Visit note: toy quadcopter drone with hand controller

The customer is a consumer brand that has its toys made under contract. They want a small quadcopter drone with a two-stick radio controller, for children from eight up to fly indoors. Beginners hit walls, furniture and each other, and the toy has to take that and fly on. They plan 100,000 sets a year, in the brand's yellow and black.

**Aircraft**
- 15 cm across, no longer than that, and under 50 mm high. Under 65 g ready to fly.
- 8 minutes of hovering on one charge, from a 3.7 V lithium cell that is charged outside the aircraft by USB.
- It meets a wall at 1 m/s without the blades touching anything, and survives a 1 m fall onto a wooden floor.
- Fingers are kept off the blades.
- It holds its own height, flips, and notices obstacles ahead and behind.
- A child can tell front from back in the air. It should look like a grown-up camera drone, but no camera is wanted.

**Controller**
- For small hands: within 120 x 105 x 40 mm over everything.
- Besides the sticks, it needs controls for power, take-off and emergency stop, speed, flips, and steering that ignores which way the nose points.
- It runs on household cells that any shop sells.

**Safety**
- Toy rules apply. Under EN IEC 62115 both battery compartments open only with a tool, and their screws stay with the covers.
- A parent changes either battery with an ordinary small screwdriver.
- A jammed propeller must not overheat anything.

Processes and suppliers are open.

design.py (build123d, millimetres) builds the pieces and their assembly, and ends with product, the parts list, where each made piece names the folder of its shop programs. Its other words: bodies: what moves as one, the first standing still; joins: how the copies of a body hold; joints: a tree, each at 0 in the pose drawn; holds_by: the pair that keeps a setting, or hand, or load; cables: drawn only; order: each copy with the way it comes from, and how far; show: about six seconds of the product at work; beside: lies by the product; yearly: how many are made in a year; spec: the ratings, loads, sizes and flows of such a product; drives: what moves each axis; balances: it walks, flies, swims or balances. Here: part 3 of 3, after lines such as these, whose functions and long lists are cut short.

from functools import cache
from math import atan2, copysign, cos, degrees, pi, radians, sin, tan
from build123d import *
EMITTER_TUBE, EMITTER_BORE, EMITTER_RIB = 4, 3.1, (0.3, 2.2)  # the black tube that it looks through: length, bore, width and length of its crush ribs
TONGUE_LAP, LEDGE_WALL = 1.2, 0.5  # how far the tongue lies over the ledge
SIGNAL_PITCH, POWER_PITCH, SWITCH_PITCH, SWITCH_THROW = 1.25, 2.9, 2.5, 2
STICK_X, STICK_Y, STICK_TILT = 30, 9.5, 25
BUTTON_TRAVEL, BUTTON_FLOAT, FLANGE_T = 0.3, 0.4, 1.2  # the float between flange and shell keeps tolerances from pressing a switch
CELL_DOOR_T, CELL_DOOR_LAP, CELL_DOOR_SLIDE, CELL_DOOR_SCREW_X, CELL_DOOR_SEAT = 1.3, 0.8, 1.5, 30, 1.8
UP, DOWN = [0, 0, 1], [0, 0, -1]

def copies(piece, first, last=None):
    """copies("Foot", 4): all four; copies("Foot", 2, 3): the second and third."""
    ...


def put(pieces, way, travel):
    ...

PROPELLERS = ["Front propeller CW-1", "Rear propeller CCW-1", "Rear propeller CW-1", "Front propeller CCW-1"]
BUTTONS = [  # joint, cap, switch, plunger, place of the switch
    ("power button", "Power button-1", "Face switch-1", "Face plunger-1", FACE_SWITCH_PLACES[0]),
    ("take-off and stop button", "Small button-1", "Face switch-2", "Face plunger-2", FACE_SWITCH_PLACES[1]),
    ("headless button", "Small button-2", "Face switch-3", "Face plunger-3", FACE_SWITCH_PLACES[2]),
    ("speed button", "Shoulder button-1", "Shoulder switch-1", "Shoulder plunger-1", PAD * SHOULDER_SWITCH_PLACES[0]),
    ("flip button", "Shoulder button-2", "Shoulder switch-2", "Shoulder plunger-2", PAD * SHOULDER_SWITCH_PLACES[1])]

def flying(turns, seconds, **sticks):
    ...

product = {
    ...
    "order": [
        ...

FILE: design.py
        put(copies("Sensor board", 2), UP, 15),
        {"put": ["Infrared emitter-2"], "path": [[0, -EMITTER_TUBE, 0], [0, 0, -15]]},
        put(copies("Light bar", 2), UP, 15),
        put(PROPELLERS, UP, 15),
        put("Top shell-1", UP, 25),
        put(copies("Small screw", 8), DOWN, 30),
        {"group": "chin", "steps": [{"put": ["Chin pod-1"]}, {"put": ["Infrared emitter-1"], "path": [[0, EMITTER_TUBE, 0], [0, 0, 15]]}]},
        put("@chin", DOWN, 15),
        put(copies("Small screw", 9, 11), DOWN, 15),
        {"group": "battery connector", "steps": [{"put": ["Battery socket-1"]}, put("Battery plug-1", (1, 0, 0), 6)]},  # mated outside the bay
        put("Battery-1", DOWN, 20),
        put("@battery connector", DOWN, 20),
        {"put": ["Battery door-1"], "path": [[0, TONGUE_LAP + 0.1, 0], [0, 0, -15]]},
        put("Door screw-1", DOWN, 15),
        {"group": "bridge contact", "steps": [{"put": ["Bridge plate-1"]}, put("Contact spring-1", (1, 0, 0), 10)]},
        {"group": "minus contact", "steps": [{"put": ["Contact plate-2"]}, put("Contact spring-2", (-1, 0, 0), 10)]},
        {"group": "controller electronics", "steps": [
            {"put": ["Controller board-1"]},
            *[put([f"Stick module-{n}", f"Stick yoke-{n}", f"Stick lever-{n}"], UP, 10) for n in (1, 2)],
            *[put([switch, stem], UP, 10) for _, _, switch, stem, _ in BUTTONS],
            put(copies("Stick cap", 2), UP, 15)]},
        # All that the rear shell carries is pressed or screwed in, so it can be turned over
        {"group": "controller back", "steps": [
            {"put": ["Controller rear shell-1"]},
            put("Door insert-2", DOWN, 15),
            put("@bridge contact", DOWN, 20),
            put("@minus contact", DOWN, 20),
            put("Contact plate-1", DOWN, 20),
            put("@controller electronics", UP, 20),
            put(copies("Controller screw", 4), UP, 35)]},
        # The front shell lies face down in a nest: buttons and stubs drop into it, the back is lowered on to it, and its screws are driven there
        put("Controller front shell-1", (0, -1, 0), 30),
        put(["Indicator window-1", "Power button-1", *copies("Small button", 2)], DOWN, 20),
        put(copies("Antenna stub", 2) + copies("Shoulder button", 2), DOWN, 15),
        put("@controller back", DOWN, 35),
        put(copies("Controller screw", 5, 8), DOWN, 20),
        put(copies("Cell", 2), DOWN, 20),
        {"put": ["Cell door-1"], "path": [[CELL_DOOR_SLIDE, 0, 0], [0, 0, -15]]},
        put("Door screw-2", DOWN, 15),
    ],
    "show": [
        {"move": {"power slider": SWITCH_THROW, "power button": BUTTON_TRAVEL}, "seconds": 0.3},
        {"light": True, "move": {"power button": 0, "take-off and stop button": BUTTON_TRAVEL}, "seconds": 0.3},
        {"move": {"take-off and stop button": 0}, "seconds": 0.2},
        flying(2, 1.2, throttle_stick=STICK_TILT),
        flying(6, 1.2, throttle_stick=0, pitch_stick=STICK_TILT),
        flying(10, 1.2, pitch_stick=0, roll_stick=STICK_TILT, yaw_stick=-STICK_TILT),
        flying(14, 1.2, roll_stick=0, yaw_stick=0, throttle_stick=-STICK_TILT),
        flying(15, 0.8, throttle_stick=0),
    ],
    "beside": ["Controller rear shell-1"],
    "spec": {"grams": 44 + 85, "volts": 3.7, "watts": 13, "run_hours": 8 / 60, "use": "toy"},
}
